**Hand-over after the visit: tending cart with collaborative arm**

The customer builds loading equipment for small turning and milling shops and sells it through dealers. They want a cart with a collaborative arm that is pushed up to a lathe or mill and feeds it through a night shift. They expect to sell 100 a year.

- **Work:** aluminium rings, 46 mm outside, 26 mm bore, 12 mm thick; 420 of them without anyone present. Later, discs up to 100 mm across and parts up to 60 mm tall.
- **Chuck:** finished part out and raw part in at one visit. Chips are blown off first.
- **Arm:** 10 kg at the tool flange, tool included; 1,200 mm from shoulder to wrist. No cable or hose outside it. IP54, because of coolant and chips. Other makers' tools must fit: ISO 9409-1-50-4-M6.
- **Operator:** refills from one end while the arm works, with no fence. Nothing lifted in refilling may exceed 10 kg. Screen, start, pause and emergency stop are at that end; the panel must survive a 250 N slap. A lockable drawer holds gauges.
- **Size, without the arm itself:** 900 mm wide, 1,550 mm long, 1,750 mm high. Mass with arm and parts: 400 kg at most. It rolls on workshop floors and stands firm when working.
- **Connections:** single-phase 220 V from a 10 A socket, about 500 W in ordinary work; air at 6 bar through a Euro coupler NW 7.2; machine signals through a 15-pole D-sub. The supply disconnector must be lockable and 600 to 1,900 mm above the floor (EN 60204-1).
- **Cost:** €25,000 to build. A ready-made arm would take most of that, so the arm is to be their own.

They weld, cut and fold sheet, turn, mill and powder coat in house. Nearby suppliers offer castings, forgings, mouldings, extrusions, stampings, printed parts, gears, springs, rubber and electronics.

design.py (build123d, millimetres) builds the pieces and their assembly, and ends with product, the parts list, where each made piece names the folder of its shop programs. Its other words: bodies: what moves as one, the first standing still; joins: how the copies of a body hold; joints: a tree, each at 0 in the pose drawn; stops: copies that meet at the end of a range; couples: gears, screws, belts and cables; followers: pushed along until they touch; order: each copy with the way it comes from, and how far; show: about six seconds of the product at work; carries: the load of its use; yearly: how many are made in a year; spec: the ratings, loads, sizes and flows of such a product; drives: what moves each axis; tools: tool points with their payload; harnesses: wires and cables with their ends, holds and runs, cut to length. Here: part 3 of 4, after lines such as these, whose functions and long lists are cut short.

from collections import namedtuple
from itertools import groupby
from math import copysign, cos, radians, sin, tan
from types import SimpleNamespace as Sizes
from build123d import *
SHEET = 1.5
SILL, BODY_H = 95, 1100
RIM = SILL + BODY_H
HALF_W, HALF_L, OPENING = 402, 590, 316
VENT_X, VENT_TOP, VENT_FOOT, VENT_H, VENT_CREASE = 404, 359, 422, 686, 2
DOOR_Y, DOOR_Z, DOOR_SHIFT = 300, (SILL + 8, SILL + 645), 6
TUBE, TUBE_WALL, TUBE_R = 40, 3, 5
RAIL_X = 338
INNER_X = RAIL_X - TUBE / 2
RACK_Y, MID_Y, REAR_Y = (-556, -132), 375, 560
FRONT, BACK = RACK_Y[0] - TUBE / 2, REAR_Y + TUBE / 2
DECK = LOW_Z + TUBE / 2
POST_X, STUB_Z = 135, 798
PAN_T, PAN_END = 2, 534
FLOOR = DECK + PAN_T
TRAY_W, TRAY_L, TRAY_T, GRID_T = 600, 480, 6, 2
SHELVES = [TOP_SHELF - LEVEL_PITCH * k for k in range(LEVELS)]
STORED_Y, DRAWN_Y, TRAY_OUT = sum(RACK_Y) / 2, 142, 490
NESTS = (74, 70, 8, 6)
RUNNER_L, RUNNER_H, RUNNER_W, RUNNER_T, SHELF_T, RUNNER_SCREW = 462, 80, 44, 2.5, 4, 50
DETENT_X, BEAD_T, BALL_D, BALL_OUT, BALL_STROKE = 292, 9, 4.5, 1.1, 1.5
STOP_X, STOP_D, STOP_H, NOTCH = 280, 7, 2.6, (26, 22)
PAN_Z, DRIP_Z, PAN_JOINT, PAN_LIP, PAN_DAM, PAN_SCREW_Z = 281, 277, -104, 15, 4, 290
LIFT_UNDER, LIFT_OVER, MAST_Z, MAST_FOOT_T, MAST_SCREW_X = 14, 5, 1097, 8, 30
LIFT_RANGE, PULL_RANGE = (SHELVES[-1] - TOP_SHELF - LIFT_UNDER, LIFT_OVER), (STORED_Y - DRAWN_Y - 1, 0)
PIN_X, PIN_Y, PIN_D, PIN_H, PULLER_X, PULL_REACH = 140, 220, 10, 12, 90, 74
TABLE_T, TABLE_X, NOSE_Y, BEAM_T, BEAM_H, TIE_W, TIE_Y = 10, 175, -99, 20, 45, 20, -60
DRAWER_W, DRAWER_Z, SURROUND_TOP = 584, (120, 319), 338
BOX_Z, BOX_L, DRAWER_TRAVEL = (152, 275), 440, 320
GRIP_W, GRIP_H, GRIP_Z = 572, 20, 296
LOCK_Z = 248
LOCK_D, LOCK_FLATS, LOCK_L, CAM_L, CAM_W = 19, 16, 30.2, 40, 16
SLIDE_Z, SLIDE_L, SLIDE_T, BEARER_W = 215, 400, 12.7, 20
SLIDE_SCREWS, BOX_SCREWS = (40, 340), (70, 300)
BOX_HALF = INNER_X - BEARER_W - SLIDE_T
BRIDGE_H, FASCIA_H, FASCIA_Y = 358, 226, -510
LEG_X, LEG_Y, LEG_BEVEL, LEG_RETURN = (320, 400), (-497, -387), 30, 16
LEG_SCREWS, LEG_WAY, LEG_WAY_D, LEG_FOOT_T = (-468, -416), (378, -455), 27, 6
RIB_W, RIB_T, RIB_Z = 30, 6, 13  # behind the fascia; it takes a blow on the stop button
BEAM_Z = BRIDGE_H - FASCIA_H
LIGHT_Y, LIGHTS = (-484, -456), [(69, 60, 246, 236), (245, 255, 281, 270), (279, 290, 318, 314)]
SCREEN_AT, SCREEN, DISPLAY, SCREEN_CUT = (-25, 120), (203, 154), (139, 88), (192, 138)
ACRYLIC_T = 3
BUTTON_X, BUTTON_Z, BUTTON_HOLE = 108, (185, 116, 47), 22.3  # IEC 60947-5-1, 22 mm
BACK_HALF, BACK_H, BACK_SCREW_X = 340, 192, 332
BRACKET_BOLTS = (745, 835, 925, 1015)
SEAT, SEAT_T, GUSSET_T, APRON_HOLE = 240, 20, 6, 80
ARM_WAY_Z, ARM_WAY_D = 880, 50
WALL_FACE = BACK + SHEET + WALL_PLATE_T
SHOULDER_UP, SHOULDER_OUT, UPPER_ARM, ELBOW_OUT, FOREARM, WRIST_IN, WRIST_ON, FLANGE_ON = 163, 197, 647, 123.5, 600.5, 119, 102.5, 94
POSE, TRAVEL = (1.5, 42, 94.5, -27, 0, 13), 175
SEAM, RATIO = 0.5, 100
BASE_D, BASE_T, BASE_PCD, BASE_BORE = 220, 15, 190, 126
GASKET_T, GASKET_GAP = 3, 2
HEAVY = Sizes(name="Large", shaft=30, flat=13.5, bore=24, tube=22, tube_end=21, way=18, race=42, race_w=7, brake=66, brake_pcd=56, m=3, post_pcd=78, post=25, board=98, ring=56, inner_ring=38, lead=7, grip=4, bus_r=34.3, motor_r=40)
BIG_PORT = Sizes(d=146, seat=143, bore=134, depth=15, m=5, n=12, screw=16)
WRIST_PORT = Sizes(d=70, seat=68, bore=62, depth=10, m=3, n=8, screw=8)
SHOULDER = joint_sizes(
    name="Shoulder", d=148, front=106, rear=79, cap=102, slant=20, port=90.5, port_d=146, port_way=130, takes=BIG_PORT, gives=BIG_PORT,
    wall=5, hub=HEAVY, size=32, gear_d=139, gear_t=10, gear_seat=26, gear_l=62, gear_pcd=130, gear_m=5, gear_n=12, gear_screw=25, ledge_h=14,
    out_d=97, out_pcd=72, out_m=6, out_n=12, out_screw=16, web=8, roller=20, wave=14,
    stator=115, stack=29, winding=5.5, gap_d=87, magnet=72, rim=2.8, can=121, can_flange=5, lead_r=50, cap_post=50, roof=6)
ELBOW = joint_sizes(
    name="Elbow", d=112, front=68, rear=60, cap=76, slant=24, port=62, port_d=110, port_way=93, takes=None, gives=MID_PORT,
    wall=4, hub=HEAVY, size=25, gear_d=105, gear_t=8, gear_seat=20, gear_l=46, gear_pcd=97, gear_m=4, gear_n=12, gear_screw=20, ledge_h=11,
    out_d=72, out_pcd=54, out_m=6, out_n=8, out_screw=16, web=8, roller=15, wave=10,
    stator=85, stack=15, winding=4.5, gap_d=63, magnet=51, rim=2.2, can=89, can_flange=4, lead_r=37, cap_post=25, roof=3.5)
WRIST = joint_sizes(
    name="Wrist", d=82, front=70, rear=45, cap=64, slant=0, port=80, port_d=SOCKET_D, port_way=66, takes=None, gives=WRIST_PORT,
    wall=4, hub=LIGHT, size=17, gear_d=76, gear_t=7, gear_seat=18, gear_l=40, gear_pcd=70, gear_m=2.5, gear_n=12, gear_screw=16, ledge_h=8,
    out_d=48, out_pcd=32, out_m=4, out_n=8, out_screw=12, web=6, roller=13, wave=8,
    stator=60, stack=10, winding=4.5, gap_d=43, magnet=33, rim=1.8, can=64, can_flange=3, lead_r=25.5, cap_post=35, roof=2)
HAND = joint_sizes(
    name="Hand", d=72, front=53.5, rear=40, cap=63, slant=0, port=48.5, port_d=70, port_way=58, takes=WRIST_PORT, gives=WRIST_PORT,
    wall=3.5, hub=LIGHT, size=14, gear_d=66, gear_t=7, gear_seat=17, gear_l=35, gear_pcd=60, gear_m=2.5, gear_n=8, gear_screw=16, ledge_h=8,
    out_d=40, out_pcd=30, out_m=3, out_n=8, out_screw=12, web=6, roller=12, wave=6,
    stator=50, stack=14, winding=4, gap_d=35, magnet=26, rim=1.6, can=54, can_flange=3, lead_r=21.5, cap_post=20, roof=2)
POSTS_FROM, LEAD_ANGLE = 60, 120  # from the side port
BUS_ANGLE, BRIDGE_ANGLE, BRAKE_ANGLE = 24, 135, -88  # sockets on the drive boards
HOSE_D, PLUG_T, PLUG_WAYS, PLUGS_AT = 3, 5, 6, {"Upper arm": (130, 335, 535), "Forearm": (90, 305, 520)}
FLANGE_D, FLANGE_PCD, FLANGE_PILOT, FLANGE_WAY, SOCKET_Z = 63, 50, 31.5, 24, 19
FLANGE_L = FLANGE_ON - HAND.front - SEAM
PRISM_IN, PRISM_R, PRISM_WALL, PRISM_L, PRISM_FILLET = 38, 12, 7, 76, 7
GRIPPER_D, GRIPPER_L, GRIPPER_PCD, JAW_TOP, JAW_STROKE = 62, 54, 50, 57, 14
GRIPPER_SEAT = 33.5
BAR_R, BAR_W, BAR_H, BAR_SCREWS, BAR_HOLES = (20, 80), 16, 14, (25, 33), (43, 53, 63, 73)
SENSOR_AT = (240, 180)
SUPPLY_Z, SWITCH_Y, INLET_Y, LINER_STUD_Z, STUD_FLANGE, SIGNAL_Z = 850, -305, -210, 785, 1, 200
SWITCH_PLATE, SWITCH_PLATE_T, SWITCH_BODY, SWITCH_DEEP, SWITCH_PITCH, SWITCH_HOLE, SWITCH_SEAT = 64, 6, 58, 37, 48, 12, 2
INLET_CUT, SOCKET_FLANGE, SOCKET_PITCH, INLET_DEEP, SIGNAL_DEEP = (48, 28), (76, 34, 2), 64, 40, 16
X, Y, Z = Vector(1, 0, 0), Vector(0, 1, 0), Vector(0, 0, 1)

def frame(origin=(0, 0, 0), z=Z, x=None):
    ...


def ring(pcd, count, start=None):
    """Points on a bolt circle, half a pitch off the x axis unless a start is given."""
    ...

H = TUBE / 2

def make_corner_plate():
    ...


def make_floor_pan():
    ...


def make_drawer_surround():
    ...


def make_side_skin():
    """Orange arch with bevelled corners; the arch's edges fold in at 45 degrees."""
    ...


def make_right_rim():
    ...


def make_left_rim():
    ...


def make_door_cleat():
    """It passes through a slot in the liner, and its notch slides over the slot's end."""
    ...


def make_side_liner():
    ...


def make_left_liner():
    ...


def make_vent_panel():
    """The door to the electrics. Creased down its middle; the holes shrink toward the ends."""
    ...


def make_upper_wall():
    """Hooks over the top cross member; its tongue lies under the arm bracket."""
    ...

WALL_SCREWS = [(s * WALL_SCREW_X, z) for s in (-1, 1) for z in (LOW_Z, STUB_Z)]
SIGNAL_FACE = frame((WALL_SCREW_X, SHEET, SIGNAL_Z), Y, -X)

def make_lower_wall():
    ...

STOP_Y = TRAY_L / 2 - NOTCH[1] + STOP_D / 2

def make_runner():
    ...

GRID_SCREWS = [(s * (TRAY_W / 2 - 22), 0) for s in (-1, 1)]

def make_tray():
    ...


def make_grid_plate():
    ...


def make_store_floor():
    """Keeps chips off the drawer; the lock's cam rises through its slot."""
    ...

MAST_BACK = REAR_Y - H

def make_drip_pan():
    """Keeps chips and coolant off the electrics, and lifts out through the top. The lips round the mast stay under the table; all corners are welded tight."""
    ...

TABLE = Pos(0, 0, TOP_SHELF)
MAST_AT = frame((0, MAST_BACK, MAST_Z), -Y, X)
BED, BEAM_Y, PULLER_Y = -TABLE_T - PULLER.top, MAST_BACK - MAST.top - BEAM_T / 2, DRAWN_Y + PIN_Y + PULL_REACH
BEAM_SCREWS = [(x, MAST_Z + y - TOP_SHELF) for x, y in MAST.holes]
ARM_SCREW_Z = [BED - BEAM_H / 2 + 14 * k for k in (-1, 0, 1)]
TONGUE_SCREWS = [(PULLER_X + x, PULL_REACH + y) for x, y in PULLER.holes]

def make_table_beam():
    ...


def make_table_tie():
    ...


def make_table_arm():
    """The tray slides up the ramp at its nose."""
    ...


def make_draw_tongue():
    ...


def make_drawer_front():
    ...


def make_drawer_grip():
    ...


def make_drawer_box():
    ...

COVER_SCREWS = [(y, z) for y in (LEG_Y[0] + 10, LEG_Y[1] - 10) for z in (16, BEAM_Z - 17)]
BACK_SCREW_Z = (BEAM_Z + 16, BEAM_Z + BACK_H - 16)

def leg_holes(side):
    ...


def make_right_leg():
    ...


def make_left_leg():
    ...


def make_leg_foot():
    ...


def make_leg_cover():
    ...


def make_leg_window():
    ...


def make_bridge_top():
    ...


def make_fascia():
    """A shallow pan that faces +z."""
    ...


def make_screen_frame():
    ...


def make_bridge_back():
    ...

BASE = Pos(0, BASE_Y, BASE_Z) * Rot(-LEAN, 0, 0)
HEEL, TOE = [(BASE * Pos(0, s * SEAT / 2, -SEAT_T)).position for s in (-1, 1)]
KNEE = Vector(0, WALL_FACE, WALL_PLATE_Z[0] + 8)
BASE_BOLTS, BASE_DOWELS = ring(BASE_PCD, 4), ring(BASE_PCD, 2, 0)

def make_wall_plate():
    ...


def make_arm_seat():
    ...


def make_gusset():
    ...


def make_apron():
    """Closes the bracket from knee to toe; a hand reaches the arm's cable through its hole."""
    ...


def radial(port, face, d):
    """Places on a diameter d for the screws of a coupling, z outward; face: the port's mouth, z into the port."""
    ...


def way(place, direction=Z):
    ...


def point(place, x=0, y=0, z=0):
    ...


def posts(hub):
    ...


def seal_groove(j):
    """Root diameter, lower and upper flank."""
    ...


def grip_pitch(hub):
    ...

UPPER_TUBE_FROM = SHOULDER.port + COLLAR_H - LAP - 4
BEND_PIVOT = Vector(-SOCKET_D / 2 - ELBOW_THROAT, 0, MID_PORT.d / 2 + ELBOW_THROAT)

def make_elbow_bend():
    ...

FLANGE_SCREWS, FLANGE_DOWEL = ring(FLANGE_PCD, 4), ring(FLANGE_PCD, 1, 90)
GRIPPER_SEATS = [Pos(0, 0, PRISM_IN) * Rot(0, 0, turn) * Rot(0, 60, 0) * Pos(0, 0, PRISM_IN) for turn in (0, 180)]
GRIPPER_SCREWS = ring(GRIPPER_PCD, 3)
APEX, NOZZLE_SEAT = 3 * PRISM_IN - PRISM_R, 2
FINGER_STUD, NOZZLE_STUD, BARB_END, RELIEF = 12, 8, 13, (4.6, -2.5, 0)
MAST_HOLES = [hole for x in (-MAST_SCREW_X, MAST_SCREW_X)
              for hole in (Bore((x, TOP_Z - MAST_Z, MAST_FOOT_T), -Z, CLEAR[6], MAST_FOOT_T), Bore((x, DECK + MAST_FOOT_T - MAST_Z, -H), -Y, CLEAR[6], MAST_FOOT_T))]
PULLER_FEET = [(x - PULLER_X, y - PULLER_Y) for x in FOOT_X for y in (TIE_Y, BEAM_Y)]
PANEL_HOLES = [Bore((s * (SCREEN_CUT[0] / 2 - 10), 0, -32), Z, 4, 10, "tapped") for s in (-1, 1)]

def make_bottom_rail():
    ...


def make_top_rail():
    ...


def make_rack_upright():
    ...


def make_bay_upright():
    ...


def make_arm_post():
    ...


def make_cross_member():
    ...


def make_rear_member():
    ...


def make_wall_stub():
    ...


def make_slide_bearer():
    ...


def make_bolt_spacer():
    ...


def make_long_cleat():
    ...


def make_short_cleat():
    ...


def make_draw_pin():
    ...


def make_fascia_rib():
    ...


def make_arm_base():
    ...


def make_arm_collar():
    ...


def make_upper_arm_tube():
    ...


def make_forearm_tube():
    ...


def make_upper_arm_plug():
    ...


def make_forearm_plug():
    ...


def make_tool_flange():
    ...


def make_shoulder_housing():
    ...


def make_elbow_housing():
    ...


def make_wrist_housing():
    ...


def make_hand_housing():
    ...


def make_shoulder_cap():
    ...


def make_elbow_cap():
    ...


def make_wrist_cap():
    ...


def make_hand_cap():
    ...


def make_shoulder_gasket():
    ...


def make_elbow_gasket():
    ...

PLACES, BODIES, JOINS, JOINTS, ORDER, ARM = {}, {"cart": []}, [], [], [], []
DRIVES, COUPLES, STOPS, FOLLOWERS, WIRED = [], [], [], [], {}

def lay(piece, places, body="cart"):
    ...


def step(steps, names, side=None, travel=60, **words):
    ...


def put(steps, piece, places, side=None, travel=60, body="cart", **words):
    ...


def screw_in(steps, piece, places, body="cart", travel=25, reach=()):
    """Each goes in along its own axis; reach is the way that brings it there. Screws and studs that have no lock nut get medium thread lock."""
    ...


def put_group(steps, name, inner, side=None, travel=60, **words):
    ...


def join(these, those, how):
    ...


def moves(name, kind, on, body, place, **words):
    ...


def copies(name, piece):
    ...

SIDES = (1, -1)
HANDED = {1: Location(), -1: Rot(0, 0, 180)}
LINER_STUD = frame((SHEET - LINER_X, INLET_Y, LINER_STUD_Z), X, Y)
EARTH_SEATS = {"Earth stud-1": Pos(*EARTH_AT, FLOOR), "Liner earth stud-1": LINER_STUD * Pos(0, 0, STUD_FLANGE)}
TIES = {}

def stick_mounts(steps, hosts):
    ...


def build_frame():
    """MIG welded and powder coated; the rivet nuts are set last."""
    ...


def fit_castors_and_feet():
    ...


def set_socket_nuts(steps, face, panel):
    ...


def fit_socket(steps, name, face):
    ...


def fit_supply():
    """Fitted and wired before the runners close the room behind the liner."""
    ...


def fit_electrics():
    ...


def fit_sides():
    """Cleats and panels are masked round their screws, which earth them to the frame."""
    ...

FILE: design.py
def fit_drawer():
    for s in SIDES:
        place = frame((s * (INNER_X - BEARER_W), FRONT, SLIDE_Z), Y, X * -s)
        step(ORDER, lay("Slide rail", place) + lay("Slide carriage", place, "drawer"), X * -s)
        screw_in(ORDER, "Button screw M4x10", [place * frame((1.5, 0, z), X) for z in SLIDE_SCREWS])
    drawer, lock = [], frame((0, FRONT - PAN_T, LOCK_Z), -Y, X)
    front = put(drawer, "Drawer front", frame((0, FRONT, DRAWER_Z[0]), -Y, X), body="drawer")
    for name, z in (("Drawer box", BOX_Z[0]), ("Drawer grip", GRIP_Z)):
        join(put(drawer, name, Pos(0, FRONT, z), Y, body="drawer"), front, "weld")
    step(drawer, lay("Lock body", lock, "drawer") + lay("Lock plug", lock, "lock"), -Y)
    put(drawer, "Lock nut M19", lock * Pos(0, 0, -PAN_T - 3), Y, body="drawer")
    put_group(ORDER, "drawer", drawer, -Y, BOX_L + 20)
    put(ORDER, "Lock cam", lock, Y, body="lock")
    screw_in(ORDER, "Button screw M4x6", [lock * frame((0, 0, -LOCK_L - 2), -Z)], "lock")
    screw_in(ORDER, "Button screw M4x6", [frame((s * (BOX_HALF - SHEET), FRONT + y, SLIDE_Z), X * -s) for s in SIDES for y in BOX_SCREWS], "drawer")
    moves("drawer", "slide", "cart", "drawer", frame((0, FRONT, SLIDE_Z), -Y), range=[0, DRAWER_TRAVEL], after={"lock": 90}, comes_out=True)  # the slides' own catches stop it, until pressed
    moves("lock", "hinge", "drawer", "lock", lock, range=[0, 90], holds_by=["Lock plug-1", "Lock body-1"])
    STOPS.append({"joint": "drawer", "at": 0, "between": ["Drawer front-1", "Cross member-1"]})


def fit_runners():
    for s in SIDES:
        for z in SHELVES:
            steps = []
            runner = put(steps, "Runner", frame((s * INNER_X, STORED_Y, z), Y * s, X * -s))
            screw_in(steps, "Tray stop", [Pos(s * STOP_X, STORED_Y + STOP_Y, z)])
            stick_mounts(steps, runner)
            put_group(ORDER, runner[0].lower(), steps, path=[X * -s * 15, Y * 30, X * -s * 60, Z * BODY_H])
        screw_in(ORDER, "Button screw M5x12", [frame((s * (INNER_X - RUNNER_T), y, z - RUNNER_SCREW), X * -s) for z in SHELVES for y in RACK_Y], travel=70, reach=[Z * BODY_H])


def fit_store_floor():
    put(ORDER, "Store floor", Pos(0, 0, PAN_Z), path=[Z * 10, Y * (MID_Y - H - PAN_JOINT - 3), X * 2 * HALF_W])
    for s in SIDES:
        screw_in(ORDER, "Button screw M5x12", [frame((s * (INNER_X - SHEET), y, PAN_SCREW_Z), X * -s) for y in RACK_Y], reach=[Z * BODY_H])


def fit_lift():
    above = [Z * BODY_H]
    lift = step(ORDER, lay("Lift axis", MAST_AT) + lay("Lift carriage", MAST_AT, "table"), path=[Z * 35, -Y * 45, *above])
    for hole in MAST_HOLES:
        screw_in(ORDER, "Screw M6x20", [MAST_AT * frame(hole.at, -hole.along)])
    pan = []
    put(pan, "Drip pan", Pos(0, 0, DRIP_Z))
    put(pan, "Tray sensor", Pos(*SENSOR_AT, DRIP_Z), Z, 70)  # its collar is bedded in sealant
    put(pan, "Sensor nut", Pos(*SENSOR_AT, DRIP_Z - SHEET - 4), -Z, 70)
    put_group(ORDER, "drip pan", pan, Z, BODY_H)
    screw_in(ORDER, "Button screw M5x12", [frame((s * POST_X, y + t * SHEET, PAN_SCREW_Z), Y * t) for y, t in ((PAN_JOINT, 1), (MAST_BACK, -1)) for s in SIDES], reach=above)
    screw_in(ORDER, "Lock nut M5", [frame((s * POST_X, PAN_JOINT - SHEET, PAN_SCREW_Z), -Y) for s in SIDES], reach=above)
    stick_mounts(ORDER, ["Wall stub-1"])
    table, beam, tie, puller, tongue = [], TABLE * Pos(0, BEAM_Y, 0), TABLE * Pos(0, TIE_Y, BED - TIE_W / 2), TABLE * Pos(PULLER_X, PULLER_Y, BED), TABLE * Pos(0, DRAWN_Y + PIN_Y, 0)
    put(table, "Table beam", beam, body="table")
    put(table, "Table arm", [TABLE * Pos(s * (TABLE_X + TABLE_T / 2), 0, 0) for s in SIDES], -Y, body="table")
    screw_in(table, "Screw M5x30", [beam * frame((s * (TABLE_X + TABLE_T / 2), BEAM_T / 2, z), Y) for s in SIDES for z in ARM_SCREW_Z], "table", 35)
    put(table, "Table tie", tie, -Z, body="table")
    screw_in(table, "Screw M6x20", [tie * frame((s * (TABLE_X + TABLE_T), 0, 0), X * s) for s in SIDES], "table")
    draw = step(table, lay("Draw axis", puller, "table") + lay("Draw carriage", puller, "tongue"), Z)
    screw_in(table, "Screw M4x10", [puller * Pos(x, y, 4) for x, y in PULLER_FEET], "table", 60)
    put(table, "Draw tongue", tongue, Z, body="tongue")
    screw_in(table, "Screw M5x16", [tongue * Pos(x, y) for x, y in TONGUE_SCREWS], "tongue")
    screw_in(table, "Draw pin", [tongue * Pos(s * PIN_X, 0) for s in SIDES], "tongue")
    put_group(ORDER, "table", table, Z, 120)
    screw_in(ORDER, "Screw M6x30", [beam * frame((x, -BEAM_T / 2, z), -Y) for x, z in BEAM_SCREWS], "table", 150, above)
    for name, on, body, place, stroke, by, rated, peak in (("lift", "cart", "table", frame(MAST_AT.position), LIFT_RANGE, lift, 680, 2000),
                                                           ("draw", "table", "tongue", frame(puller.position, Y), PULL_RANGE, draw, 340, 1000)):
        moves(name, "slide", on, body, place, range=list(stroke), **({"after": {"lift": LIFT_OVER, "tray 1": -TRAY_OUT}} if by is draw else {}))
        DRIVES.append({"joint": name, "by": by, "rated": rated, "peak": peak, "speed": 250, "brake": by is lift})  # the lift is set to stop at 100 N over its load, and the draw at a step of 20 N, which a stored tray's detent withstands


def loaded_tray(place, body):
    across, along, columns, rows = NESTS
    steps = []
    plate = put(steps, "Tray", place, body=body)
    put(steps, "Grid plate", place * Pos(0, 0, TRAY_T), Z, body=body)
    screw_in(steps, "Button screw M4x6", [place * Pos(u, v, TRAY_T + GRID_T) for u, v in GRID_SCREWS], body)
    nests = [place * Pos(across * (i - (columns - 1) / 2), along * (n - (rows - 1) / 2), TRAY_T) for i in range(columns) for n in range(rows)]
    join(put(steps, "Blank", nests, Z, 10, body), plate, "rests")
    return steps


def fit_trays():
    on_table = TABLE * Pos(0, DRAWN_Y, 0)
    put_group(ORDER, "tray 0", loaded_tray(on_table, "tray 0"), Z)
    moves("tray 0", "slide", "tongue", "tray 0", on_table * Pos(PIN_X, PIN_Y, 0), range=[0, LIFT_UNDER], lifts_off=True, comes_out=True)
    for k, z in enumerate(SHELVES, 1):
        body, place, detent = f"tray {k}", Pos(0, STORED_Y, z), Pos(-DETENT_X, STORED_Y, z + BALL_OUT - BALL_STROKE)
        put_group(ORDER, body, loaded_tray(place, body), -Y, TRAY_OUT + 20)
        _, ball = step(ORDER, lay("Detent body", detent) + lay("Detent ball", detent, f"ball {k}"), -Z, 20)
        put(ORDER, "Lock nut M8", frame((-DETENT_X, STORED_Y, z - BEAD_T), -Z), -Z, 16)
        # The range is the operator's, out to the front; the way over the stops and on to the table is given for tray 0 only
        moves(body, "slide", "cart", body, frame(place.position, Y), range=[-TRAY_OUT, 0], comes_out=True, lifts_off=True)
        STOPS.append({"joint": body, "at": 0, "between": [f"Tray-{k + 1}", f"Tray stop-{k}"]})
        moves(f"detent {k}", "slide", "cart", f"ball {k}", detent, range=[-BALL_OUT, 0])
        FOLLOWERS.append({"joint": f"detent {k}", "between": [ball, f"Tray-{k + 1}"], "toward": 1})


FASCIA = frame((0, FASCIA_Y, RIM + BEAM_Z), -Y, X)

def fit_bridge():
    portal, on_rim = [], Pos(0, 0, RIM)
    fascia = put(portal, "Fascia", FASCIA)
    legs = put(portal, "Right leg", on_rim, Y) + put(portal, "Left leg", on_rim, Y)
    for s, leg in zip(SIDES, legs):
        join(screw_in(portal, "Clinch nut", [on_rim * frame(hole.along * SHEET + hole.at, hole.along) for hole in leg_holes(s)], travel=10, reach=[Z * BRIDGE_H]), [leg], "press")
    spans = put(portal, "Fascia rib", FASCIA * Pos(0, RIB_Z, -SHEET - RIB_W), Y, 140) + put(portal, "Bridge top", on_rim * Pos(0, 0, BRIDGE_H), Z)
    join(fascia + spans, legs, "weld")
    join(spans, fascia, "weld")
    for s, leg in zip(SIDES, legs):
        join(put(portal, "Leg foot", on_rim * Pos(0, 0, LEG_FOOT_T / 2) * Rot(0, 90 - 90 * s, 0), -Z), [leg], "weld")
    stick_mounts(portal, fascia)
    put(ORDER, "Leg grommet", on_rim * Pos(*LEG_WAY), Z)
    put_group(ORDER, "bridge", portal, Z)
    screw_in(ORDER, "Screw M6x20", [on_rim * Pos(s * RAIL_X, y, LEG_FOOT_T) for s in SIDES for y in LEG_SCREWS])
    for s, leg in zip(SIDES, legs):
        join(put(ORDER, "Leg window", on_rim * Pos(s * (LEG_X[1] - SHEET - ACRYLIC_T / 2), sum(LIGHT_Y) / 2, 189), path=[X * -s * 20, Y * 28, X * -s * 100, -Z * 20, Y * 120]), [leg], "glue")
    screen = FASCIA * Pos(*SCREEN_AT)
    join(put(ORDER, "Screen frame", screen, -Y), fascia, "glue")
    JOINS.append(step(ORDER, lay("Touch panel", screen) + lay("Display", screen * Pos(0, 0, 2)), -Y) + ["glue"])  # bonded by the panel's maker
    clamps = [screen * HANDED[s] * Pos(PANEL_HOLES[1].at) for s in SIDES]
    put(ORDER, "Panel clamp", clamps, Y)
    screw_in(ORDER, "Button screw M4x6", [p * frame((0, 0, -2), -Z) for p in clamps])
    for colour, z in zip(("Green", "Yellow", "Red"), BUTTON_Z):
        put(ORDER, f"{colour} button", FASCIA * Pos(BUTTON_X, z), -Y)
        put(ORDER, "Button nut", FASCIA * Pos(BUTTON_X, z, -SHEET - 5), path=[Y * 45, -Z * 30, Y * 120])


def close_covers():
    for s in SIDES:
        put(ORDER, "Leg cover", Pos(s * (LEG_X[0] - SHEET / 2), 0, RIM), X * -s)
        screw_in(ORDER, "Button screw M3x6", [frame((s * (LEG_X[0] - SHEET), y, RIM + z), X * -s) for y, z in COVER_SCREWS])
    put(ORDER, "Bridge back", Pos(0, LEG_Y[1], RIM + BEAM_Z), Y, 130)
    screw_in(ORDER, "Button screw M3x6", [frame((s * BACK_SCREW_X, LEG_Y[1] + SHEET, RIM + z), Y) for s in SIDES for z in BACK_SCREW_Z])
    for s, hand in zip(SIDES, ("Right", "Left")):
        door, seats = [], [HANDED[s] * Pos(RAIL_X, t * DOOR_Y, z) for z in DOOR_Z for t in SIDES]
        panel = put(door, "Vent panel", HANDED[s] * Pos(VENT_X, 0, SILL))
        join(put(door, "Door cleat", seats, X * -s), panel, "weld")
        put_group(ORDER, f"{hand} door", door, path=[Y * -s * DOOR_SHIFT, X * s * 100])
        screw_in(ORDER, "Button screw M5x12", [seat * frame(z=-Z) for seat in seats[:2]])
    rear, at = [], Pos(0, BACK, 0)
    set_socket_nuts(rear, at * SIGNAL_FACE, put(rear, "Lower wall", at))
    fit_socket(rear, "Machine socket", at * SIGNAL_FACE)
    put_group(ORDER, "lower wall", rear, Y, 30)
    screw_in(ORDER, "Wall screw", [frame((x, BACK + SHEET, z), Y) for x, z in WALL_SCREWS])


def fit_bracket():
    put(ORDER, "Upper wall", Pos(0, BACK, 0), Y)
    put(ORDER, "Arm grommet", frame((0, BACK + SHEET, ARM_WAY_Z), Y), Y)
    wedge, slope = [], (TOE - KNEE).normalized()
    plate = put(wedge, "Wall plate", Pos(0, BACK + SHEET, 0))
    gussets = put(wedge, "Gusset", [Pos(KNEE + X * s * (SEAT - GUSSET_T) / 2) for s in SIDES], Y)
    join(plate + put(wedge, "Arm seat", BASE, way(BASE)) + put(wedge, "Apron", frame(KNEE, X.cross(slope), X), slope.cross(X)), gussets, "weld")
    put_group(ORDER, "bracket", wedge, Y)
    bolts = [(s * POST_X, z) for s in SIDES for z in BRACKET_BOLTS]
    screw_in(ORDER, "Screw M10x70", [frame((x, WALL_FACE, z), Y) for x, z in bolts], travel=75)
    screw_in(ORDER, "Lock nut M10", [frame((x, BACK - TUBE, z), -Y) for x, z in bolts])
    join(put(ORDER, "Dowel 8x24", [BASE * Pos(x, y, -14) for x, y in BASE_DOWELS], way(BASE)), ["Arm seat-1"], "press")


# The links, each at its joint, with z along the link
SHOULDER_LINK = BASE * Rot(0, 0, POSE[0]) * Pos(0, 0, SHOULDER_UP)
UPPER_LINK = SHOULDER_LINK * Pos(SHOULDER_OUT, 0, 0) * Rot(POSE[1], 0, 0)
FORE_LINK = UPPER_LINK * Pos(ELBOW_OUT, 0, UPPER_ARM) * Rot(POSE[2], 0, 0)
WRIST_LINK = FORE_LINK * Pos(-WRIST_IN, 0, FOREARM) * Rot(POSE[3], 0, 0)
HAND_LINK = WRIST_LINK * Pos(0, 0, WRIST_ON) * Rot(0, 0, POSE[4])
LINKS = ["cart", "shoulder", "upper arm", "forearm", "wrist", "hand", "tool"]

# Each joint: its size, the place of its housing and of its output, rated and peak N m, degrees a second
AXES = [(SHOULDER, SHOULDER_LINK * frame(z=-Z, x=X), BASE * frame((0, 0, SHOULDER_UP), -Z, X), 275, 430, 180),
        (SHOULDER, UPPER_LINK * frame(z=-X, x=Z), SHOULDER_LINK * frame((SHOULDER_OUT, 0, 0), -X, Z), 275, 430, 180),
        (ELBOW, UPPER_LINK * frame((0, 0, UPPER_ARM), X, -Z), FORE_LINK * frame((-ELBOW_OUT, 0, 0), X, Z), 120, 204, 150),
        (WRIST, FORE_LINK * frame((0, 0, FOREARM), -X, -Z), WRIST_LINK * frame((WRIST_IN, 0, 0), -X, Z), 31, 70, 180),
        (HAND, WRIST_LINK, HAND_LINK * Pos(0, 0, -WRIST_ON), 14, 36, 180),
        (HAND, HAND_LINK * frame(z=-Y, x=-Z), HAND_LINK * frame(z=-Y, x=-Z) * Rot(0, 0, POSE[5]), 14, 36, 180)]
TOOL = AXES[5][2] * Pos(0, 0, FLANGE_ON)


def build_joint(n):
    """The first two joints carry their housings round with them; the others turn their outputs."""
    j, at, out, rated, peak, speed = AXES[n - 1]
    case, output = (LINKS[n], LINKS[n - 1]) if n < 3 else (LINKS[n - 1], LINKS[n])
    hub, size, rotor, front = j.hub, j.name, f"rotor {n}", way(at)
    face, out_face = at * Pos(0, 0, j.face), out * Pos(0, 0, j.face)
    board = face * frame((0, 0, j.board_z), -Z, X)
    steps, spindle, flange, deep = [], [], [], j.front + j.rear

    def bearing(z, shaft):
        inner, outer = step(steps, lay(f"{hub.name} bearing inner ring", face * Pos(0, 0, z), rotor) + lay(f"{hub.name} bearing outer ring", face * Pos(0, 0, z), case), front, deep)
        join([inner], shaft, "press")
        return outer

    barrel = put(steps, f"{size} housing", at, body=case)
    can = put(steps, f"{size} motor can", face, front, deep, case)
    windings = put(steps, f"{size} stator", face, front, deep, case)
    join(windings, can, "glue")
    shaft = put(spindle, f"{size} rotor shaft", face, body=rotor)
    magnets = put(spindle, f"{size} rotor", face, front, body=rotor)
    join(magnets, shaft, "glue")
    gear, cup, wave = lay(f"{size} gear case", face, case) + lay(f"{size} flexspline", out_face, output) + lay(f"{size} wave generator", face, rotor)
    join([bearing(j.can_floor - hub.race_w, shaft)], can, "glue")  # the rear bearing locates the rotor; retaining compound holds it against the gear's thrust when the can is warm
    put_group(steps, rotor, spindle, front, deep)
    bearing(-j.gear_l, shaft)  # the front one is pressed on with the shaft's tail on the anvil; the gear then slides over its greased outer ring by hand
    step(steps, [gear, cup, wave], front, deep)
    screw_in(steps, f"Screw M{j.gear_m}x{j.gear_screw}", [face * Pos(x, y, j.gear_t - j.gear_seat) for x, y in ring(j.gear_pcd, j.gear_n)], case, 50)
    coil, _ = step(steps, lay(f"{hub.name} brake", face * Pos(0, 0, j.can_end), case) + lay(f"{hub.name} brake disc", face * Pos(0, 0, j.can_end), rotor), -front, deep)
    screw_in(steps, "Screw M3x20" if hub is HEAVY else "Screw M2.5x12", [face * frame((x, y, j.board_z + 13), -Z) for x, y in ring(hub.brake_pcd, 3, 30)], case)
    join([wave], shaft, "glue")
    join(put(steps, f"{hub.name} motor encoder ring", face * Pos(0, 0, j.board_z), -front, body=rotor), shaft, "glue")
    disc = put(flange, f"{size} output flange", out_face, body=output)
    tube = put(flange, f"{size} wire tube", out_face, -front, body=output)
    join(disc, tube, "press")
    grip = put(flange, f"{hub.name} wire grip", out_face * Pos(0, 0, j.web), front, body=output)
    join(grip, tube, "press")
    put(flange, f"{size} seal", out_face * Pos(0, 0, sum(seal_groove(j)[1:]) / 2), -front, body=output)
    put_group(steps, f"output {n}", flange, front, deep)
    screw_in(steps, f"Screw M{j.out_m}x{j.out_screw}", [out_face * Pos(x, y, j.web) for x, y in ring(j.out_pcd, j.out_n, 0)], output)
    join(put(steps, f"{hub.name} output encoder ring", out_face * Pos(0, 0, j.board_z), -front, body=output), tube, "glue")
    stations = [board * Rot(0, 0, POSTS_FROM + 120 * k) * Pos(hub.post_pcd / 2, 0, 0) for k in range(3)]
    screw_in(steps, f"Standoff M{hub.m}x{hub.post}", [p * Pos(0, 0, -hub.post) for p in stations], case)
    pcb = put(steps, f"{size if hub is HEAVY else WRIST.name} drive board", board, -front, body=case)
    WIRED[n] = {"housing": barrel[0], "pcb": pcb[0], "grip": grip[0], "stator": windings[0], "brake": coil}
    screw_in(steps, f"Standoff M{hub.m}x{j.cap_post}", [p * Pos(0, 0, 1.6) for p in stations], case)
    sense = -1 if n in (1, 2, 4) else 1
    moves(f"J{n}", "hinge", LINKS[n - 1], LINKS[n], frame(face.position, front * sense), range=[-TRAVEL - POSE[n - 1], TRAVEL - POSE[n - 1]])  # the controller also keeps the arm off the cart and off itself
    moves(rotor, "hinge", case, rotor, frame(face.position, -front if n == 4 else front))
    COUPLES.append({"follows": rotor, "drive": f"J{n}", "ratio": -RATIO, "between": [wave, cup], "unit": True})
    DRIVES.append({"joint": f"J{n}", "by": windings + magnets, "rated": rated, "peak": peak, "speed": speed, "brake": True})
    return steps


def couple(n, cover):
    """Screws the output of joint n into its port, and stretches the band over the heads."""
    j, _, out, *_ = AXES[n - 1]
    port, body, mouth = j.gives, LINKS[n - (n < 3)], out * Pos(0, 0, j.front + SEAM)
    screw_in(ARM, f"Countersunk screw M{port.m}x{port.screw}", radial(port, mouth, port.seat - 0.6), body, port.screw + 3)
    put(ARM, cover, mouth, body=body, in_place="opened")


def build_arm():
    def mount(n, side):
        put_group(ARM, f"joint {n}", build_joint(n), side, 40)

    def push_in(limb, link):
        join(put(ARM, f"{limb} plug", [link * Pos(0, 0, z) for z in PLUGS_AT[limb]], way(link), FOREARM, limb.lower()), [f"{limb} tube-1"], "press")

    put(ARM, "Arm base", BASE)
    mount(1, way(BASE))
    couple(1, "Base band")
    mount(2, way(SHOULDER_LINK, X))
    couple(2, "Shoulder band")
    mouth = UPPER_LINK * frame((0, 0, SHOULDER.port), -Z, X)
    collar = put(ARM, "Arm collar", UPPER_LINK * Pos(0, 0, SHOULDER.port), way(UPPER_LINK), body="upper arm")
    screw_in(ARM, "Countersunk screw M5x12", radial(BIG_PORT, mouth, BIG_PORT.seat - 0.6), "upper arm", 18)
    put(ARM, "Shoulder band", mouth, body="upper arm", in_place="opened")
    join(put(ARM, "Upper arm tube", UPPER_LINK * Pos(0, 0, UPPER_TUBE_FROM), way(UPPER_LINK), body="upper arm"), collar + ["Elbow housing-1"], "glue")
    push_in("Upper arm", UPPER_LINK)
    mount(3, way(UPPER_LINK))
    bend = put(ARM, "Elbow bend", FORE_LINK, way(FORE_LINK, X), body="forearm")
    couple(3, "Elbow band")
    join(put(ARM, "Forearm tube", FORE_LINK * Pos(0, 0, BEND_PIVOT.Z), way(FORE_LINK), body="forearm"), bend + ["Wrist housing-1"], "glue")
    push_in("Forearm", FORE_LINK)
    mount(4, way(FORE_LINK))
    mount(5, -way(FORE_LINK, X))
    couple(4, "Wrist band")
    mount(6, way(WRIST_LINK))
    couple(5, "Hand band")
    flange = TOOL * Pos(0, 0, -FLANGE_L)
    put(ARM, "Tool flange", flange, way(TOOL), body="tool")
    couple(6, "Wrist band")
    screw_in(ARM, "Tool socket", [flange * frame((-WRIST_PORT.d / 2, 0, SOCKET_Z), -X)], "tool")


def fit_tool():
    holder = []
    bracket = put(holder, "Gripper bracket", TOOL, body="tool")
    join(put(holder, "Centring ring", TOOL, -way(TOOL), body="tool"), bracket, "glue")
    join(put(holder, "Dowel 6x14", TOOL * Pos(*FLANGE_DOWEL[0], -7), -way(TOOL), body="tool"), bracket, "press")
    screw_in(holder, "Air nozzle", [TOOL * Pos(0, 0, APEX - NOZZLE_SEAT)], "tool")
    put_group(ORDER, "tool holder", holder, way(TOOL))
    for x, y in FLANGE_SCREWS:
        put(ORDER, "Screw M6x16", TOOL * Pos(x, y, PRISM_WALL), body="tool", path=[way(TOOL) * 18, way(TOOL, Y) * 2 * y])
    for letter, seat in zip("AB", [TOOL * seat for seat in GRIPPER_SEATS]):
        jaws = {f"jaw {letter}{k + 1}": seat * Rot(0, 0, 120 * k) for k in range(3)}
        gripper, *slides = step(ORDER, lay("Gripper", seat, "tool") + [lay("Jaw", place, body)[0] for body, place in jaws.items()], way(seat))
        screw_in(ORDER, "Screw M4x40", [seat * Pos(x, y, GRIPPER_SEAT) for x, y in GRIPPER_SCREWS], "tool", 65)
        for (body, place), jaw in zip(jaws.items(), slides):
            put(ORDER, "Finger bar", place * Pos(0, 0, JAW_TOP), way(seat), body=body)
            screw_in(ORDER, "Countersunk screw M3x20", [place * Pos(r, 0, JAW_TOP + BAR_H - 0.3) for r in BAR_SCREWS], body)
            screw_in(ORDER, "Finger", [place * Pos(BAR_HOLES[0], 0, JAW_TOP + BAR_H)], body)
            moves(body, "slide", "tool", body, place * frame((20, 0, GRIPPER_L - 5), X), range=[-JAW_STROKE, 0])
            DRIVES.append({"joint": body, "by": [gripper, jaw], "rated": 130, "peak": 150, "speed": 60})  # one motor moves the three jaws of a gripper together


def close_caps():
    for n, (j, at, *_) in enumerate(AXES, 1):
        body = LINKS[n - (n > 2)]
        join(put(ORDER, f"{j.name} gasket", at * Pos(0, 0, -j.rear - GASKET_T / 2), -way(at), body=body), [WIRED[n]["housing"]], "glue")
        put(ORDER, f"{j.name} cap", at, -way(at), body=body)
        screw_in(ORDER, f"Screw M{j.hub.m}x8", [at * frame((x, y, j.post_top - 3), -Z) for x, y in posts(j.hub)], body)


def mount_arm():
    put_group(ORDER, "arm", ARM, way(BASE), 40)
    for x, y in BASE_BOLTS:
        screw_in(ORDER, "Screw M10x30", [BASE * Pos(x, y, BASE_T)], travel=35, reach=[X * 7 * x])


for stage in (build_frame, fit_castors_and_feet, fit_sides, fit_supply, fit_electrics, fit_drawer, fit_store_floor, fit_runners, fit_lift, fit_bridge, fit_bracket, build_arm, mount_arm, fit_tool, close_caps, close_covers, fit_trays):
    stage()


# ---- Wiring ----

# Rails
#   220 V, 7 A     inlet with filter and fuses T10 A > lockable main switch, both poles > breaker C10 > controller and 24 V supply (Mains inlet, Main switch, Mains)
#                  earth, never switched: inlet > stud on the left liner > stud on the frame > controller and 24 V supply (Earth, Main switch, Mains)
#   48 V, 31 A     controller > its safety relays > three fused outputs:
#                  T10 A > J1, J2, J3 > T3.15 A on the Elbow board > J4, J5, J6, T2 A after each > grippers and tool socket (Arm cable, Base lead, Bus 1 to 5, Tool)
#                  (inlet and fused outlet can't be swapped: JST VH and Micro-Fit on the Elbow board, JST XH and XA on the Wrist boards)
#                  T6.3 A > lift axis (Lift); T3.15 A > draw axis (Draw)
#   24 V, 4.5 A    supply > the controller's fused inputs and outputs (24 V) > screen, buttons, fan, blow valve, tray sensor, machine socket
#   12 V, 3.3 V    made on each drive board
# Loads
#   J1, J2 motors  20 A, 32 A peak: Shoulder drive board, MR60, AWG14 (Motor 1, 2)
#   J3 motor       9 A, 16 A peak: Elbow drive board, MR30, AWG18 (Motor 3)
#   J4 to J6       2.6 A, 6 A peak: Wrist drive board, JST VH, AWG22 (Motor 4 to 6)
#   Brakes         48 V, 0.2 A, spring applied: a switch on the joint's board (Brake 1 to 6)
#   Encoders       two chips under each board read the rings on rotor and output; they report over the bus's CAN pair
#   Grippers       48 V, 0.25 A each, drives built in; the second has its 120 ohm end resistor switched on (Tool)
#   Lift, draw     5 A and 2.5 A; drives, absolute encoders, end resistors and the lift's brake are built in
#   Screen, start and pause: RS-485 and two inputs; the stop button's two channels open the safety relays, which cuts the 48 V and lets the brakes close (Panel)
#   Fan, Blow valve, Tray sensor (sees a tray on the table), Machine signals: an output or input of the controller each, by the harness of that name

HARNESSES = []
CUT = {
    "Motor 1": [135], "Brake 1": [70], "Motor 2": [135], "Brake 2": [70], "Motor 3": [120], "Brake 3": [70], "Motor 4": [95], "Brake 4": [55], "Motor 5": [85],
    "Brake 5": [55], "Motor 6": [85], "Brake 6": [55], "Bus 1": [111, 242], "Bus 2": [149, 215, 210, 155], "Bus 3": [178, 120, 225, 225, 110], "Bus 4": [141, 85],
    "Bus 5": [138, 85], "Base lead": [55, 242], "Arm cable": [400, 210, 210, 305], "Tool": [134, 26, 35, 55, 55, 31],
    "Blow hose": [275, 210, 210, 420, 293, 338, 215, 210, 260, 130, 225, 225, 220, 195, 195, 130], "Mains inlet": [155], "Earth": [110], "Mains": [70, 100, 90, 120, 80],
    "Main switch": [180, 50, 145, 145, 145, 215, 145, 150, 150, 175, 70, 90, 180],
    "24 V": [170], "Fan": [195], "Blow valve": [180], "Tray sensor": [130], "Machine signals": [330], "Panel": [115, 260, 275, 275, 275, 185, 510, 95, 130, 85, 105, 170],
    "Lift": [220], "Draw": [645, 135, 250, 210, 465],
}


def harness(name, after, ends, runs, holds=None, **conductors):
    """The free lengths between its ends and holds come from the cut list, in their order."""
    lengths, laid = iter(CUT.get(name, ())), []
    for run in runs:
        run = run if isinstance(run, dict) else {"via": run}
        via = [entry for stop in run["via"][:-1] for entry in ([stop, next(lengths, 0)] if isinstance(stop, str) else [stop])]
        laid.append(run | {"via": via + run["via"][-1:]})
    HARNESSES.append({"name": name, "after": after, "ends": ends, "holds": {k: hold for k, hold in (holds or {}).items() if any(k == stop for run in laid for stop in run["via"] if isinstance(stop, str))}, "runs": laid, **conductors})


def polar(place, r, angle, z):
    return point(place, *ring(2 * r, 1, angle)[0], z)


def joint_ways(n):
    """The copies of joint n that wires meet, and the ways from its board through the shaft and out of the side port."""
    j, at, out, *_ = AXES[n - 1]
    hub, board = j.hub, at * Pos(0, 0, j.face) * frame((0, 0, j.board_z), -Z, X)
    loop = min(j.cap + j.face + j.board_z - 6, 42 if hub is HEAVY else 24)
    notch, beside = hub.board / 2 - 2, (j.can + j.d) / 4 - j.wall / 2
    arch = [(0.85, 0.88), (0.5, 1), (0.15, 0.88)] if j is SHOULDER else [(0.5, 1)]
    return Sizes(
        j=j, at=at, board=board, loop=loop, **WIRED[n],
        hold=lambda side: {"by": WIRED[n]["grip"], "at": point(out, 0, side * grip_pitch(hub), j.face + j.web - 1.5), "along": way(out)},
        shaft=[*(polar(board, hub.bus_r * share, BUS_ANGLE, loop * height) for share, height in arch), point(board, z=loop / 2), point(board, z=-10)],
        port=[polar(board, (hub.bus_r + notch) / 2, -BUS_ANGLE / 3, min(loop - 2, 27)), point(board, notch, -1.5, 6), point(board, notch, -1.5, -4), point(at, beside, 2, min(j.face + j.can_end - 3, -12)), point(at, j.d / 2 + 2)])


WAYS = {n: joint_ways(n) for n in range(1, 7)}
BUS_AMPS = [9.5, 7, 4.5, 2.6, 1.8, 1.1, 0.5]
PHASES = {"Shoulder": ("AWG14", 20, 38), "Elbow": ("AWG18", 9, 28), "Wrist": ("AWG22", 2.6, 27), "Hand": ("AWG22", 1.5, 23)}  # wire, amps, height of its loop


def bus(first, second, power, amps, pair="AWG22", fused=False):
    cores = [("ONWARD>+48V" if fused else "+48V", f"{power} red", amps), ("GND", f"{power} black", amps), ("CANH", f"{pair} yellow", 0.05), ("CANL", f"{pair} green", 0.05)]
    return [[net, f"{first}.{pin}", f"{second}.{pin}", f"{wire} PTFE", load] for pin, (net, wire, load) in enumerate(cores, 1)]


def arm_holds(side):
    """The bus takes one hole of each wire grip and foam plug, and the hose the other."""
    return {f"grip {n}": w.hold(side) for n, w in WAYS.items()} | {f"{limb} {k}": {"by": f"{limb} plug-{k}", "at": point(link, 0, PLUG_WAYS * side, z), "along": way(link)}
                                                                   for limb, link in (("Upper arm", UPPER_LINK), ("Forearm", FORE_LINK)) for k, z in enumerate(PLUGS_AT[limb], 1)}


def between(n, side):
    """The way from joint n to the next."""
    bend = [point(FORE_LINK, BEND_PIVOT.X + 5, -3 * side, 3 * side), point(FORE_LINK, -12 - 3 * side, 0, 20 + 3 * side), point(FORE_LINK, 0, PLUG_WAYS * side, BEND_PIVOT.Z)]
    return {1: ["grip 2"], 2: [f"Upper arm {k}" for k in (1, 2, 3)], 3: ["grip 3", *bend, *(f"Forearm {k}" for k in (1, 2, 3))]}.get(n, [f"grip {n}"])


def wire_drives():
    for n, w in WAYS.items():
        j, hub, face = w.j, w.j.hub, w.at * Pos(0, 0, w.j.face)
        wire, amps, loop = PHASES[j.name]
        notch = min(max(j.lead_r, hub.brake / 2 + 3.5), hub.board / 2 - 2)
        harness(f"Motor {n}", w.pcb,
                {"stator": {"on": w.stator, "by": "lead", "at": polar(face, j.lead_r, LEAD_ANGLE, j.stack_end - j.winding), "out": -way(face)}, "drive": {"board": w.pcb, "ref": "J4", "fitted_in_place": True}},
                [["stator", polar(w.board, j.lead_r, -LEAD_ANGLE, 2 - hub.post), polar(w.board, notch, -LEAD_ANGLE - 2, loop / 3), polar(w.board, 0.6 * hub.motor_r, -165, loop - 2), polar(w.board, 0.78 * hub.motor_r, BRIDGE_ANGLE + 12, loop), "drive"]],
                wires=[[phase, f"stator.{pin}", f"drive.{pin}", f"{wire} {colour} PTFE", amps] for pin, (phase, colour) in enumerate(zip("UVW", ("brown", "black", "grey")), 1)])
        exit_at, outside = polar(w.board, hub.brake / 2, -LEAD_ANGLE + 18, 3.5 - hub.post), hub.board / 2 - 3
        harness(f"Brake {n}", w.pcb,
                {"coil": {"on": w.brake, "by": "lead", "at": exit_at, "out": way(w.board * Rot(0, 0, 18 - LEAD_ANGLE), X)}, "drive": {"board": w.pcb, "ref": "J3"}},
                [["coil", polar(w.board, outside, 5 - LEAD_ANGLE, -2), polar(w.board, outside, 5 - LEAD_ANGLE, 8), polar(w.board, outside - 2, (BRAKE_ANGLE - LEAD_ANGLE) / 2, 17), "drive"]],
                wires=[["+48V", "coil.1", "drive.1", "AWG26 red PTFE", 0.2], ["BRAKE", "coil.2", "drive.2", "AWG26 blue PTFE", 0.2]])


def wire_bus():
    """From board to board; each length but Bus 2, which stays in the upper arm, twists inside the wire tube of one joint."""
    for n in range(1, 6):
        a, b = WAYS[n], WAYS[n + 1]
        via = [*(a.port if n < 3 else a.shaft), *between(n, 1), *(b.shaft if n == 1 else b.port)[::-1]]
        ends = {"in": {"board": a.pcb, "ref": "J2" if n < 3 else "J1"}, "on": {"board": b.pcb, "ref": "J1" if n == 1 else "J2"}}
        for end, w in zip(ends.values(), (a, b)):
            end |= {"fitted_in_place": True, "keyed": "both sockets carry the same bus" if w.j is SHOULDER else "the fused outlet is of another series than the inlet"}
        harness(f"Bus {n}", f"@joint {n + 1}", ends, [{"via": ["in", *via, "on"], "cover": "twisted"}],
                arm_holds(1), wires=bus("in", "on", "AWG16" if n < 3 else "AWG22", BUS_AMPS[n], fused=n > 2))


def on_unit(name, by, offset, out, **words):
    return {"on": f"{name}-1", "by": by, "at": PLACES[name][0].position + Vector(offset), "out": out, **words}


def controller(by, x, z):
    return on_unit("Controller", by, (x, 150, z), Y, row=X)


def fork(at, along):
    return {"at": Vector(at), "along": along}


def pin_to_pin(first, second, size, amps, start=1, **colours):
    return [[net, f"{first}.{pin + start}", f"{second}.{pin + 1}", f"{size} {colour}", amps] for pin, (net, colour) in enumerate(colours.items())]


def wire_arm_ends():
    plug = point(BASE, 0, 0, -25)
    harness("Base lead", "@joint 1", {"plug": {"by": "Deutsch 4", "at": plug, "out": way(BASE), "mates": "Arm cable.plug", "after": "@arm", "fitted_in_place": True}, "on": {"board": WAYS[1].pcb, "ref": "J1"}},
            [{"via": ["plug", "grip 1", *WAYS[1].shaft[::-1], "on"], "cover": "twisted"}], arm_holds(1), wires=bus("plug", "on", "AWG16", BUS_AMPS[0]))
    harness("Arm cable", "@bracket", {"ctl": controller("pluggable 5.08 4", 75, 95), "plug": {"by": "Deutsch 4", "at": plug, "out": -way(BASE), "mates": "Base lead.plug", "after": "@arm"}},
            [{"via": ["ctl", Vector(95, 500, 242), Vector(104, 555, 275), "cable 360", "cable 560", "cable 760", Vector(30, 552, 860), Vector(8, WALL_FACE, ARM_WAY_Z), "plug"], "cover": "braid"}], TIES, wires=bus("ctl", "plug", "AWG16", BUS_AMPS[0]))
    flange = TOOL * Pos(0, 0, -FLANGE_L)
    grippers = {name: {"on": f"Gripper-{k}", "by": "JST XH 4", "at": (TOOL * seat).position, "out": -way(TOOL * seat), "row": way(TOOL, Y), "fitted_in_place": True, "keyed": "both carry the same bus"} for k, (name, seat) in enumerate(zip("AB", GRIPPER_SEATS), 1)}
    harness("Tool", "Gripper-2", {"in": {"board": WAYS[6].pcb, "ref": "J1", "fitted_in_place": True}, **grippers,
                                  "socket": {"on": "Tool socket-1", "by": "lead", "at": point(flange, 8 - WRIST_PORT.d / 2, 0, SOCKET_Z), "out": way(flange, X)}},
            [["in", *WAYS[6].shaft, "grip 6", "flange", "prism", "A"], ["prism", "B"], ["socket", "flange"]],
            arm_holds(1) | {"flange": fork(point(flange, 0, 5, 27), way(TOOL)), "prism": fork(point(TOOL, 0, 6, 20), way(TOOL))},
            wires=bus("in", "A", "AWG24", BUS_AMPS[6], "AWG24", fused=True) + bus("A", "B", "AWG26", 0.25, "AWG28") + bus("B", "socket", "AWG26", 0.25, "AWG28"))


def lay_hose():
    """Air for the nozzle runs inside the arm, beside the bus."""
    via = ["valve", Vector(-130, 500, 255), Vector(-102, 535, 260), Vector(-104, 556, 285), "hose 360", "hose 560", "hose 760", Vector(-30, 552, 860), Vector(-10, WALL_FACE, ARM_WAY_Z), point(BASE, -22, 0, -60), point(BASE, -22, 0, 10), "grip 1"]
    for n, w in WAYS.items():
        j, notch = w.j, w.j.hub.board / 2 - 2
        over = [point(w.board, z=-10), point(w.board, 2, -1, 8), point(w.board, notch / 2, 0, min(w.loop - 3, notch / 2 + 4)), point(w.board, notch, 2, 4), point(w.board, notch, 2, -6),
                point(w.at, (j.can + j.d) / 4 - j.wall / 2, -2, min(j.face + j.can_end - 3, -14)), point(w.at, j.d / 2 + 2, -3)]
        via += [*over[::1 if n < 3 else -1], *between(n, -1)]
    harness("Blow hose", "@tool holder", {"valve": on_unit("Air unit", "fitting", (25, 20, 100), X), "nozzle": {"on": "Air nozzle-1", "by": "fitting", "at": point(TOOL, z=APEX - NOZZLE_SEAT - BARB_END), "out": -way(TOOL)}},
            [via + ["nozzle"]], TIES | arm_holds(-1), cables=[{"kind": "PU hose 3x2", "d": HOSE_D, "from": "valve", "to": "nozzle"}])


def wire_cart():
    def earth(z, out, stud="Earth stud-1"):
        return {"on": stud, "by": "ring M5", "at": point(EARTH_SEATS[stud], z=z), "out": out, "row": way(EARTH_SEATS[stud])}

    def switch_side(s):
        return on_unit("Main switch", "ferrule", (SWITCH_DEEP - 7, 0, s * SWITCH_BODY / 2), Z * s, row=Y, pitch=SWITCH_BODY / 2)

    mains, green_yellow = {"L": "brown", "N": "blue"}, "1.5 mm2 green-yellow"
    harness("Mains inlet", "Nut M5-2", {"inlet": on_unit("Mains inlet", "flag 6.3", (INLET_DEEP, 0, 5), Z, row=Y, pitch=14), "switch": switch_side(1)},
            [{"via": ["inlet", Vector(-RAIL_X - 4, (SWITCH_Y + INLET_Y) / 2, SUPPLY_Z + 70), "switch"], "cover": "orange sleeve"}], wires=pin_to_pin("inlet", "switch", "1.5 mm2", 7, **mains))  # orange: live with the switch off
    harness("Earth", "Nut M5-2", {"inlet": on_unit("Mains inlet", "flag 6.3", (INLET_DEEP, 0, -7), -Z), "stud": earth(5.3, -Y, "Liner earth stud-1")},
            [["inlet", point(LINER_STUD, -42, 10, 24), "stud"]], wires=[["PE", "inlet.1", "stud.1", green_yellow]])
    trunk = ["switch", Vector(-RAIL_X, SWITCH_Y + 45, 775), "top", "mains 660", "mains 520", "mains 380", "mains 240", Vector(-352, -164, 195), Vector(-368, RACK_Y[1], 178), Vector(-350, -90, 168),
             "mains pan", "mains 40", "mains 185", "mains 330", Vector(-205, 400, FLOOR + 15), "foot", "breaker"]
    harness("Main switch", "Nut M5-2", {"switch": switch_side(-1), "breaker": on_unit("Circuit breaker", "ferrule", (0, 42, 30), Y, row=X, pitch=18), "liner": earth(6.2, -Z, "Liner earth stud-1"), "stud": earth(5.3, Y)},
            [{"via": trunk, "cover": "sleeve"}, ["liner", "top"], ["foot", Vector(-95, 505, FLOOR + 15), "stud"]],
            TIES | {"top": fork((-RAIL_X, -175, 705), Y - Z * 2), "foot": fork((-175, 485, FLOOR + 20), X + Y)},
            wires=pin_to_pin("switch", "breaker", "1.5 mm2", 7, **mains) + [["PE", "liner.1", "stud.1", green_yellow]])
    harness("Mains", "Nut M5-2", {"breaker": on_unit("Circuit breaker", "ferrule", (0, -42, 30), -Y, row=X, pitch=18), "ctl": controller("pluggable 5.08 3", -10, 30),
                                  "psu": on_unit("Power supply", "fork M4", (-79.5, 20, 15), -X, row=Y, pitch=9.5), "stud": earth(6.2, -Y)},
            [{"via": via, "cover": "sleeve"} for via in (["breaker", "first", "ctl"], ["first", "second", "psu"])] + [["second", "stud"]],
            {"first": fork((-80, 320, FLOOR + 25), X), "second": fork((-10, 360, FLOOR + 15), X + Y)},
            wires=pin_to_pin("breaker", "ctl", "1.5 mm2", 7, **mains) + pin_to_pin("breaker", "psu", "1.5 mm2", 0.5, **mains) + [["PE", "stud.1", end, green_yellow] for end in ("ctl.3", "psu.3")])
    low = {"+24V": "red", "0V": "black"}
    for name, after, end, socket, size, amps, colours in (
            ("24 V", "Nut M5-2", on_unit("Power supply", "fork M4", (79.5, -25, 15), X, row=Y, pitch=9.5), controller("pluggable 5.08 2", 170, 25), "0.75 mm2", 4.5, low),
            ("Fan", "Nut M5-2", on_unit("Fan", "lead", (-8, 60, 20), Y), controller("JST XH 2", -170, 30), "AWG24", 0.15, low),
            ("Blow valve", "Nut M5-2", on_unit("Air unit", "JST PH 2", (0, -55, 70), -Y, row=X), controller("JST PH 2", -170, 70), "AWG24", 0.1, {"BLOW": "white", "0V": "black"}),
            ("Tray sensor", "@drip pan", on_unit("Tray sensor", "lead", (0, 0, -60), -Z), on_unit("Controller", "JST XH 3", (190, -20, 40), X, row=Y), "AWG24", 0.05, low | {"LEVEL": "white"})):
        harness(name, after, {"unit": end, "ctl": socket}, [{"via": ["unit", "ctl"], "cover": "grey sleeve"}], wires=pin_to_pin("unit", "ctl", size, amps, **colours))
    harness("Machine signals", "Nut M5-2", {"socket": on_unit("Machine socket", "D-sub 15", (0, -SIGNAL_DEEP, 0), -Y, row=X), "ctl": controller("D-sub 15", 160, 95)},
            [["socket", "ctl"]], cables=[{"kind": "ready-made signal cable, 15 cores", "d": 7, "from": "socket", "to": "ctl", "amps": 0.5}])
    buttons = {colour: on_unit(f"{colour} button", "ferrule", (0, 42, 0), Y, row=X, pitch=4) for colour in ("Green", "Yellow", "Red")}
    harness("Panel", "Button nut-3", {"ctl": on_unit("Controller", "Micro-Fit 2x6", (190, -130, 30), X, row=Y), "screen": on_unit("Touch panel", "pluggable 3.81 4", (55, 32, -45), Y, row=X, fitted_in_place=True), **buttons},
            [{"via": ["ctl", "pan", Vector(350, -88, 170), Vector(367, RACK_Y[1], 185), Vector(350, -182, 205), "bearer", "runner 10", "runner 7", "runner 4", "runner 2", Vector(*LEG_WAY, RIM - 60), Vector(*LEG_WAY, RIM + 60),
                      Vector(LEG_X[0], LEG_WAY[1], RIM + 210), "fascia", "bridge"], "cover": "braid"}, *[["bridge", end] for end in buttons], ["bridge", point(FASCIA, 90, 80, -72), "screen"]],
            TIES | {"bridge": fork(point(FASCIA, 175, 100, -65), Y - X)},
            wires=pin_to_pin("ctl", "screen", "AWG22", 0.35, **low, RS485A="white", RS485B="blue") + pin_to_pin("ctl", "Green", "AWG22", 0.01, 5, **{"+24V": "red", "START": "green"})
            + pin_to_pin("ctl", "Yellow", "AWG22", 0.01, 7, **{"+24V": "red", "PAUSE": "yellow"}) + pin_to_pin("ctl", "Red", "AWG22", 0.05, 9, STOP11="orange", STOP12="orange", STOP21="violet", STOP22="violet"))


def wire_lift():
    """The draw axis's cable hangs in a U that follows the table."""
    lead, loop = point(PLACES["Draw axis"][0], 50, 72), TIES["loop"]["at"]
    low, over = STUB_Z - 60, (loop + TIES["turn"]["at"]) / 2 + Z * 45
    hanging = [Vector(lead.X, lead.Y, low), Vector((lead.X + loop.X) / 2, (lead.Y + loop.Y) / 2, low - 45), Vector(loop.X, loop.Y, low), "loop", over, "turn", "draw 560", "draw 360", Vector(300, 550, 265), Vector(290, 440, 250)]
    for name, after, end, socket, via, amps, mm2, d in (("Lift", "Lift axis-1", on_unit("Lift axis", "lead", (120, -60, DECK + 52 - MAST_Z), -Y), controller("Mini-Fit 2x2", 110, 55), [], 5, 0.75, 6.9),
                                                        ("Draw", "@table", {"on": "Draw axis-1", "by": "lead", "at": lead, "out": -Z}, on_unit("Controller", "Micro-Fit 2x2", (190, 135, 90), X, row=Y), hanging, 2.5, 0.25, 5.2)):
        cores = [[net, str(pin), str(pin), colour, load] for pin, (net, colour, load) in enumerate((("+48V", "red", amps), ("GND", "black", amps), ("CANH", "yellow", 0.05), ("CANL", "green", 0.05)), 1)]
        harness(name, after, {"axis": end, "ctl": socket}, [["axis", *via, "ctl"]], TIES, cables=[{"kind": f"4x{mm2} screened robot cable", "d": d, "from": "axis", "to": "ctl", "cores": cores}])

for stage in (wire_drives, wire_bus, wire_arm_ends, lay_hose, wire_cart, wire_lift):
    stage()


if __name__ == "__main__":
    assembly = Compound(children=[
        *copies("Bottom rail", make_bottom_rail()),  # Bottom rail
        *copies("Top rail", make_top_rail()),  # Top rail
        *copies("Rack upright", make_rack_upright()),  # Rack upright
        *copies("Bay upright", make_bay_upright()),  # Bay upright
        *copies("Arm post", make_arm_post()),  # Arm post
        *copies("Cross member", make_cross_member()),  # Cross member
        *copies("Rear member", make_rear_member()),  # Rear member
        *copies("Wall stub", make_wall_stub()),  # Wall stub
        *copies("Slide bearer", make_slide_bearer()),  # Slide bearer
        *copies("Bolt spacer", make_bolt_spacer()),  # Bolt spacer
        *copies("Corner plate", make_corner_plate()),  # Corner plate
        *copies("Floor pan", make_floor_pan()),  # Floor pan
        *copies("Drawer surround", make_drawer_surround()),  # Drawer surround
        *copies("Side skin", make_side_skin()),  # Side skin
        *copies("Right rim", make_right_rim()),  # Right rim
        *copies("Left rim", make_left_rim()),  # Left rim
        *copies("Long cleat", make_long_cleat()),  # Long cleat
        *copies("Short cleat", make_short_cleat()),  # Short cleat
        *copies("Door cleat", make_door_cleat()),  # Door cleat
        *copies("Side liner", make_side_liner()),  # Side liner
        *copies("Left liner", make_left_liner()),  # Left liner
        *copies("Vent panel", make_vent_panel()),  # Vent panel
        *copies("Upper wall", make_upper_wall()),  # Upper wall
        *copies("Lower wall", make_lower_wall()),  # Lower wall
        *copies("Runner", make_runner()),  # Runner
        *copies("Tray", make_tray()),  # Tray
        *copies("Grid plate", make_grid_plate()),  # Grid plate
        *copies("Store floor", make_store_floor()),  # Store floor
        *copies("Drip pan", make_drip_pan()),  # Drip pan
        *copies("Table beam", make_table_beam()),  # Table beam
        *copies("Table arm", make_table_arm()),  # Table arm
        *copies("Table tie", make_table_tie()),  # Table tie
        *copies("Draw tongue", make_draw_tongue()),  # Draw tongue
        *copies("Draw pin", make_draw_pin()),  # Draw pin
        *copies("Drawer front", make_drawer_front()),  # Drawer front
        *copies("Drawer grip", make_drawer_grip()),  # Drawer grip
        *copies("Drawer box", make_drawer_box()),  # Drawer box
        *copies("Right leg", make_right_leg()),  # Right leg
        *copies("Left leg", make_left_leg()),  # Left leg
        *copies("Leg foot", make_leg_foot()),  # Leg foot
        *copies("Leg cover", make_leg_cover()),  # Leg cover
        *copies("Leg window", make_leg_window()),  # Leg window
        *copies("Bridge top", make_bridge_top()),  # Bridge top
        *copies("Fascia", make_fascia()),  # Fascia
        *copies("Fascia rib", make_fascia_rib()),  # Fascia rib
        *copies("Screen frame", make_screen_frame()),  # Screen frame
        *copies("Bridge back", make_bridge_back()),  # Bridge back
        *copies("Wall plate", make_wall_plate()),  # Wall plate
        *copies("Arm seat", make_arm_seat()),  # Arm seat
        *copies("Gusset", make_gusset()),  # Gusset
        *copies("Apron", make_apron()),  # Apron
        *copies("Arm base", make_arm_base()),  # Arm base
        *copies("Arm collar", make_arm_collar()),  # Arm collar
        *copies("Upper arm tube", make_upper_arm_tube()),  # Upper arm tube
        *copies("Elbow bend", make_elbow_bend()),  # Elbow bend
        *copies("Forearm tube", make_forearm_tube()),  # Forearm tube
        *copies("Upper arm plug", make_upper_arm_plug()),  # Upper arm plug
        *copies("Forearm plug", make_forearm_plug()),  # Forearm plug
        *copies("Tool flange", make_tool_flange()),  # Tool flange
        *copies("Shoulder housing", make_shoulder_housing()),  # Shoulder housing
        *copies("Elbow housing", make_elbow_housing()),  # Elbow housing
        *copies("Wrist housing", make_wrist_housing()),  # Wrist housing
        *copies("Hand housing", make_hand_housing()),  # Hand housing
        *copies("Shoulder cap", make_shoulder_cap()),  # Shoulder cap
        *copies("Elbow cap", make_elbow_cap()),  # Elbow cap
        *copies("Wrist cap", make_wrist_cap()),  # Wrist cap
        *copies("Hand cap", make_hand_cap()),  # Hand cap
        *copies("Shoulder gasket", make_shoulder_gasket()),  # Shoulder gasket
        *copies("Elbow gasket", make_elbow_gasket()),  # Elbow gasket
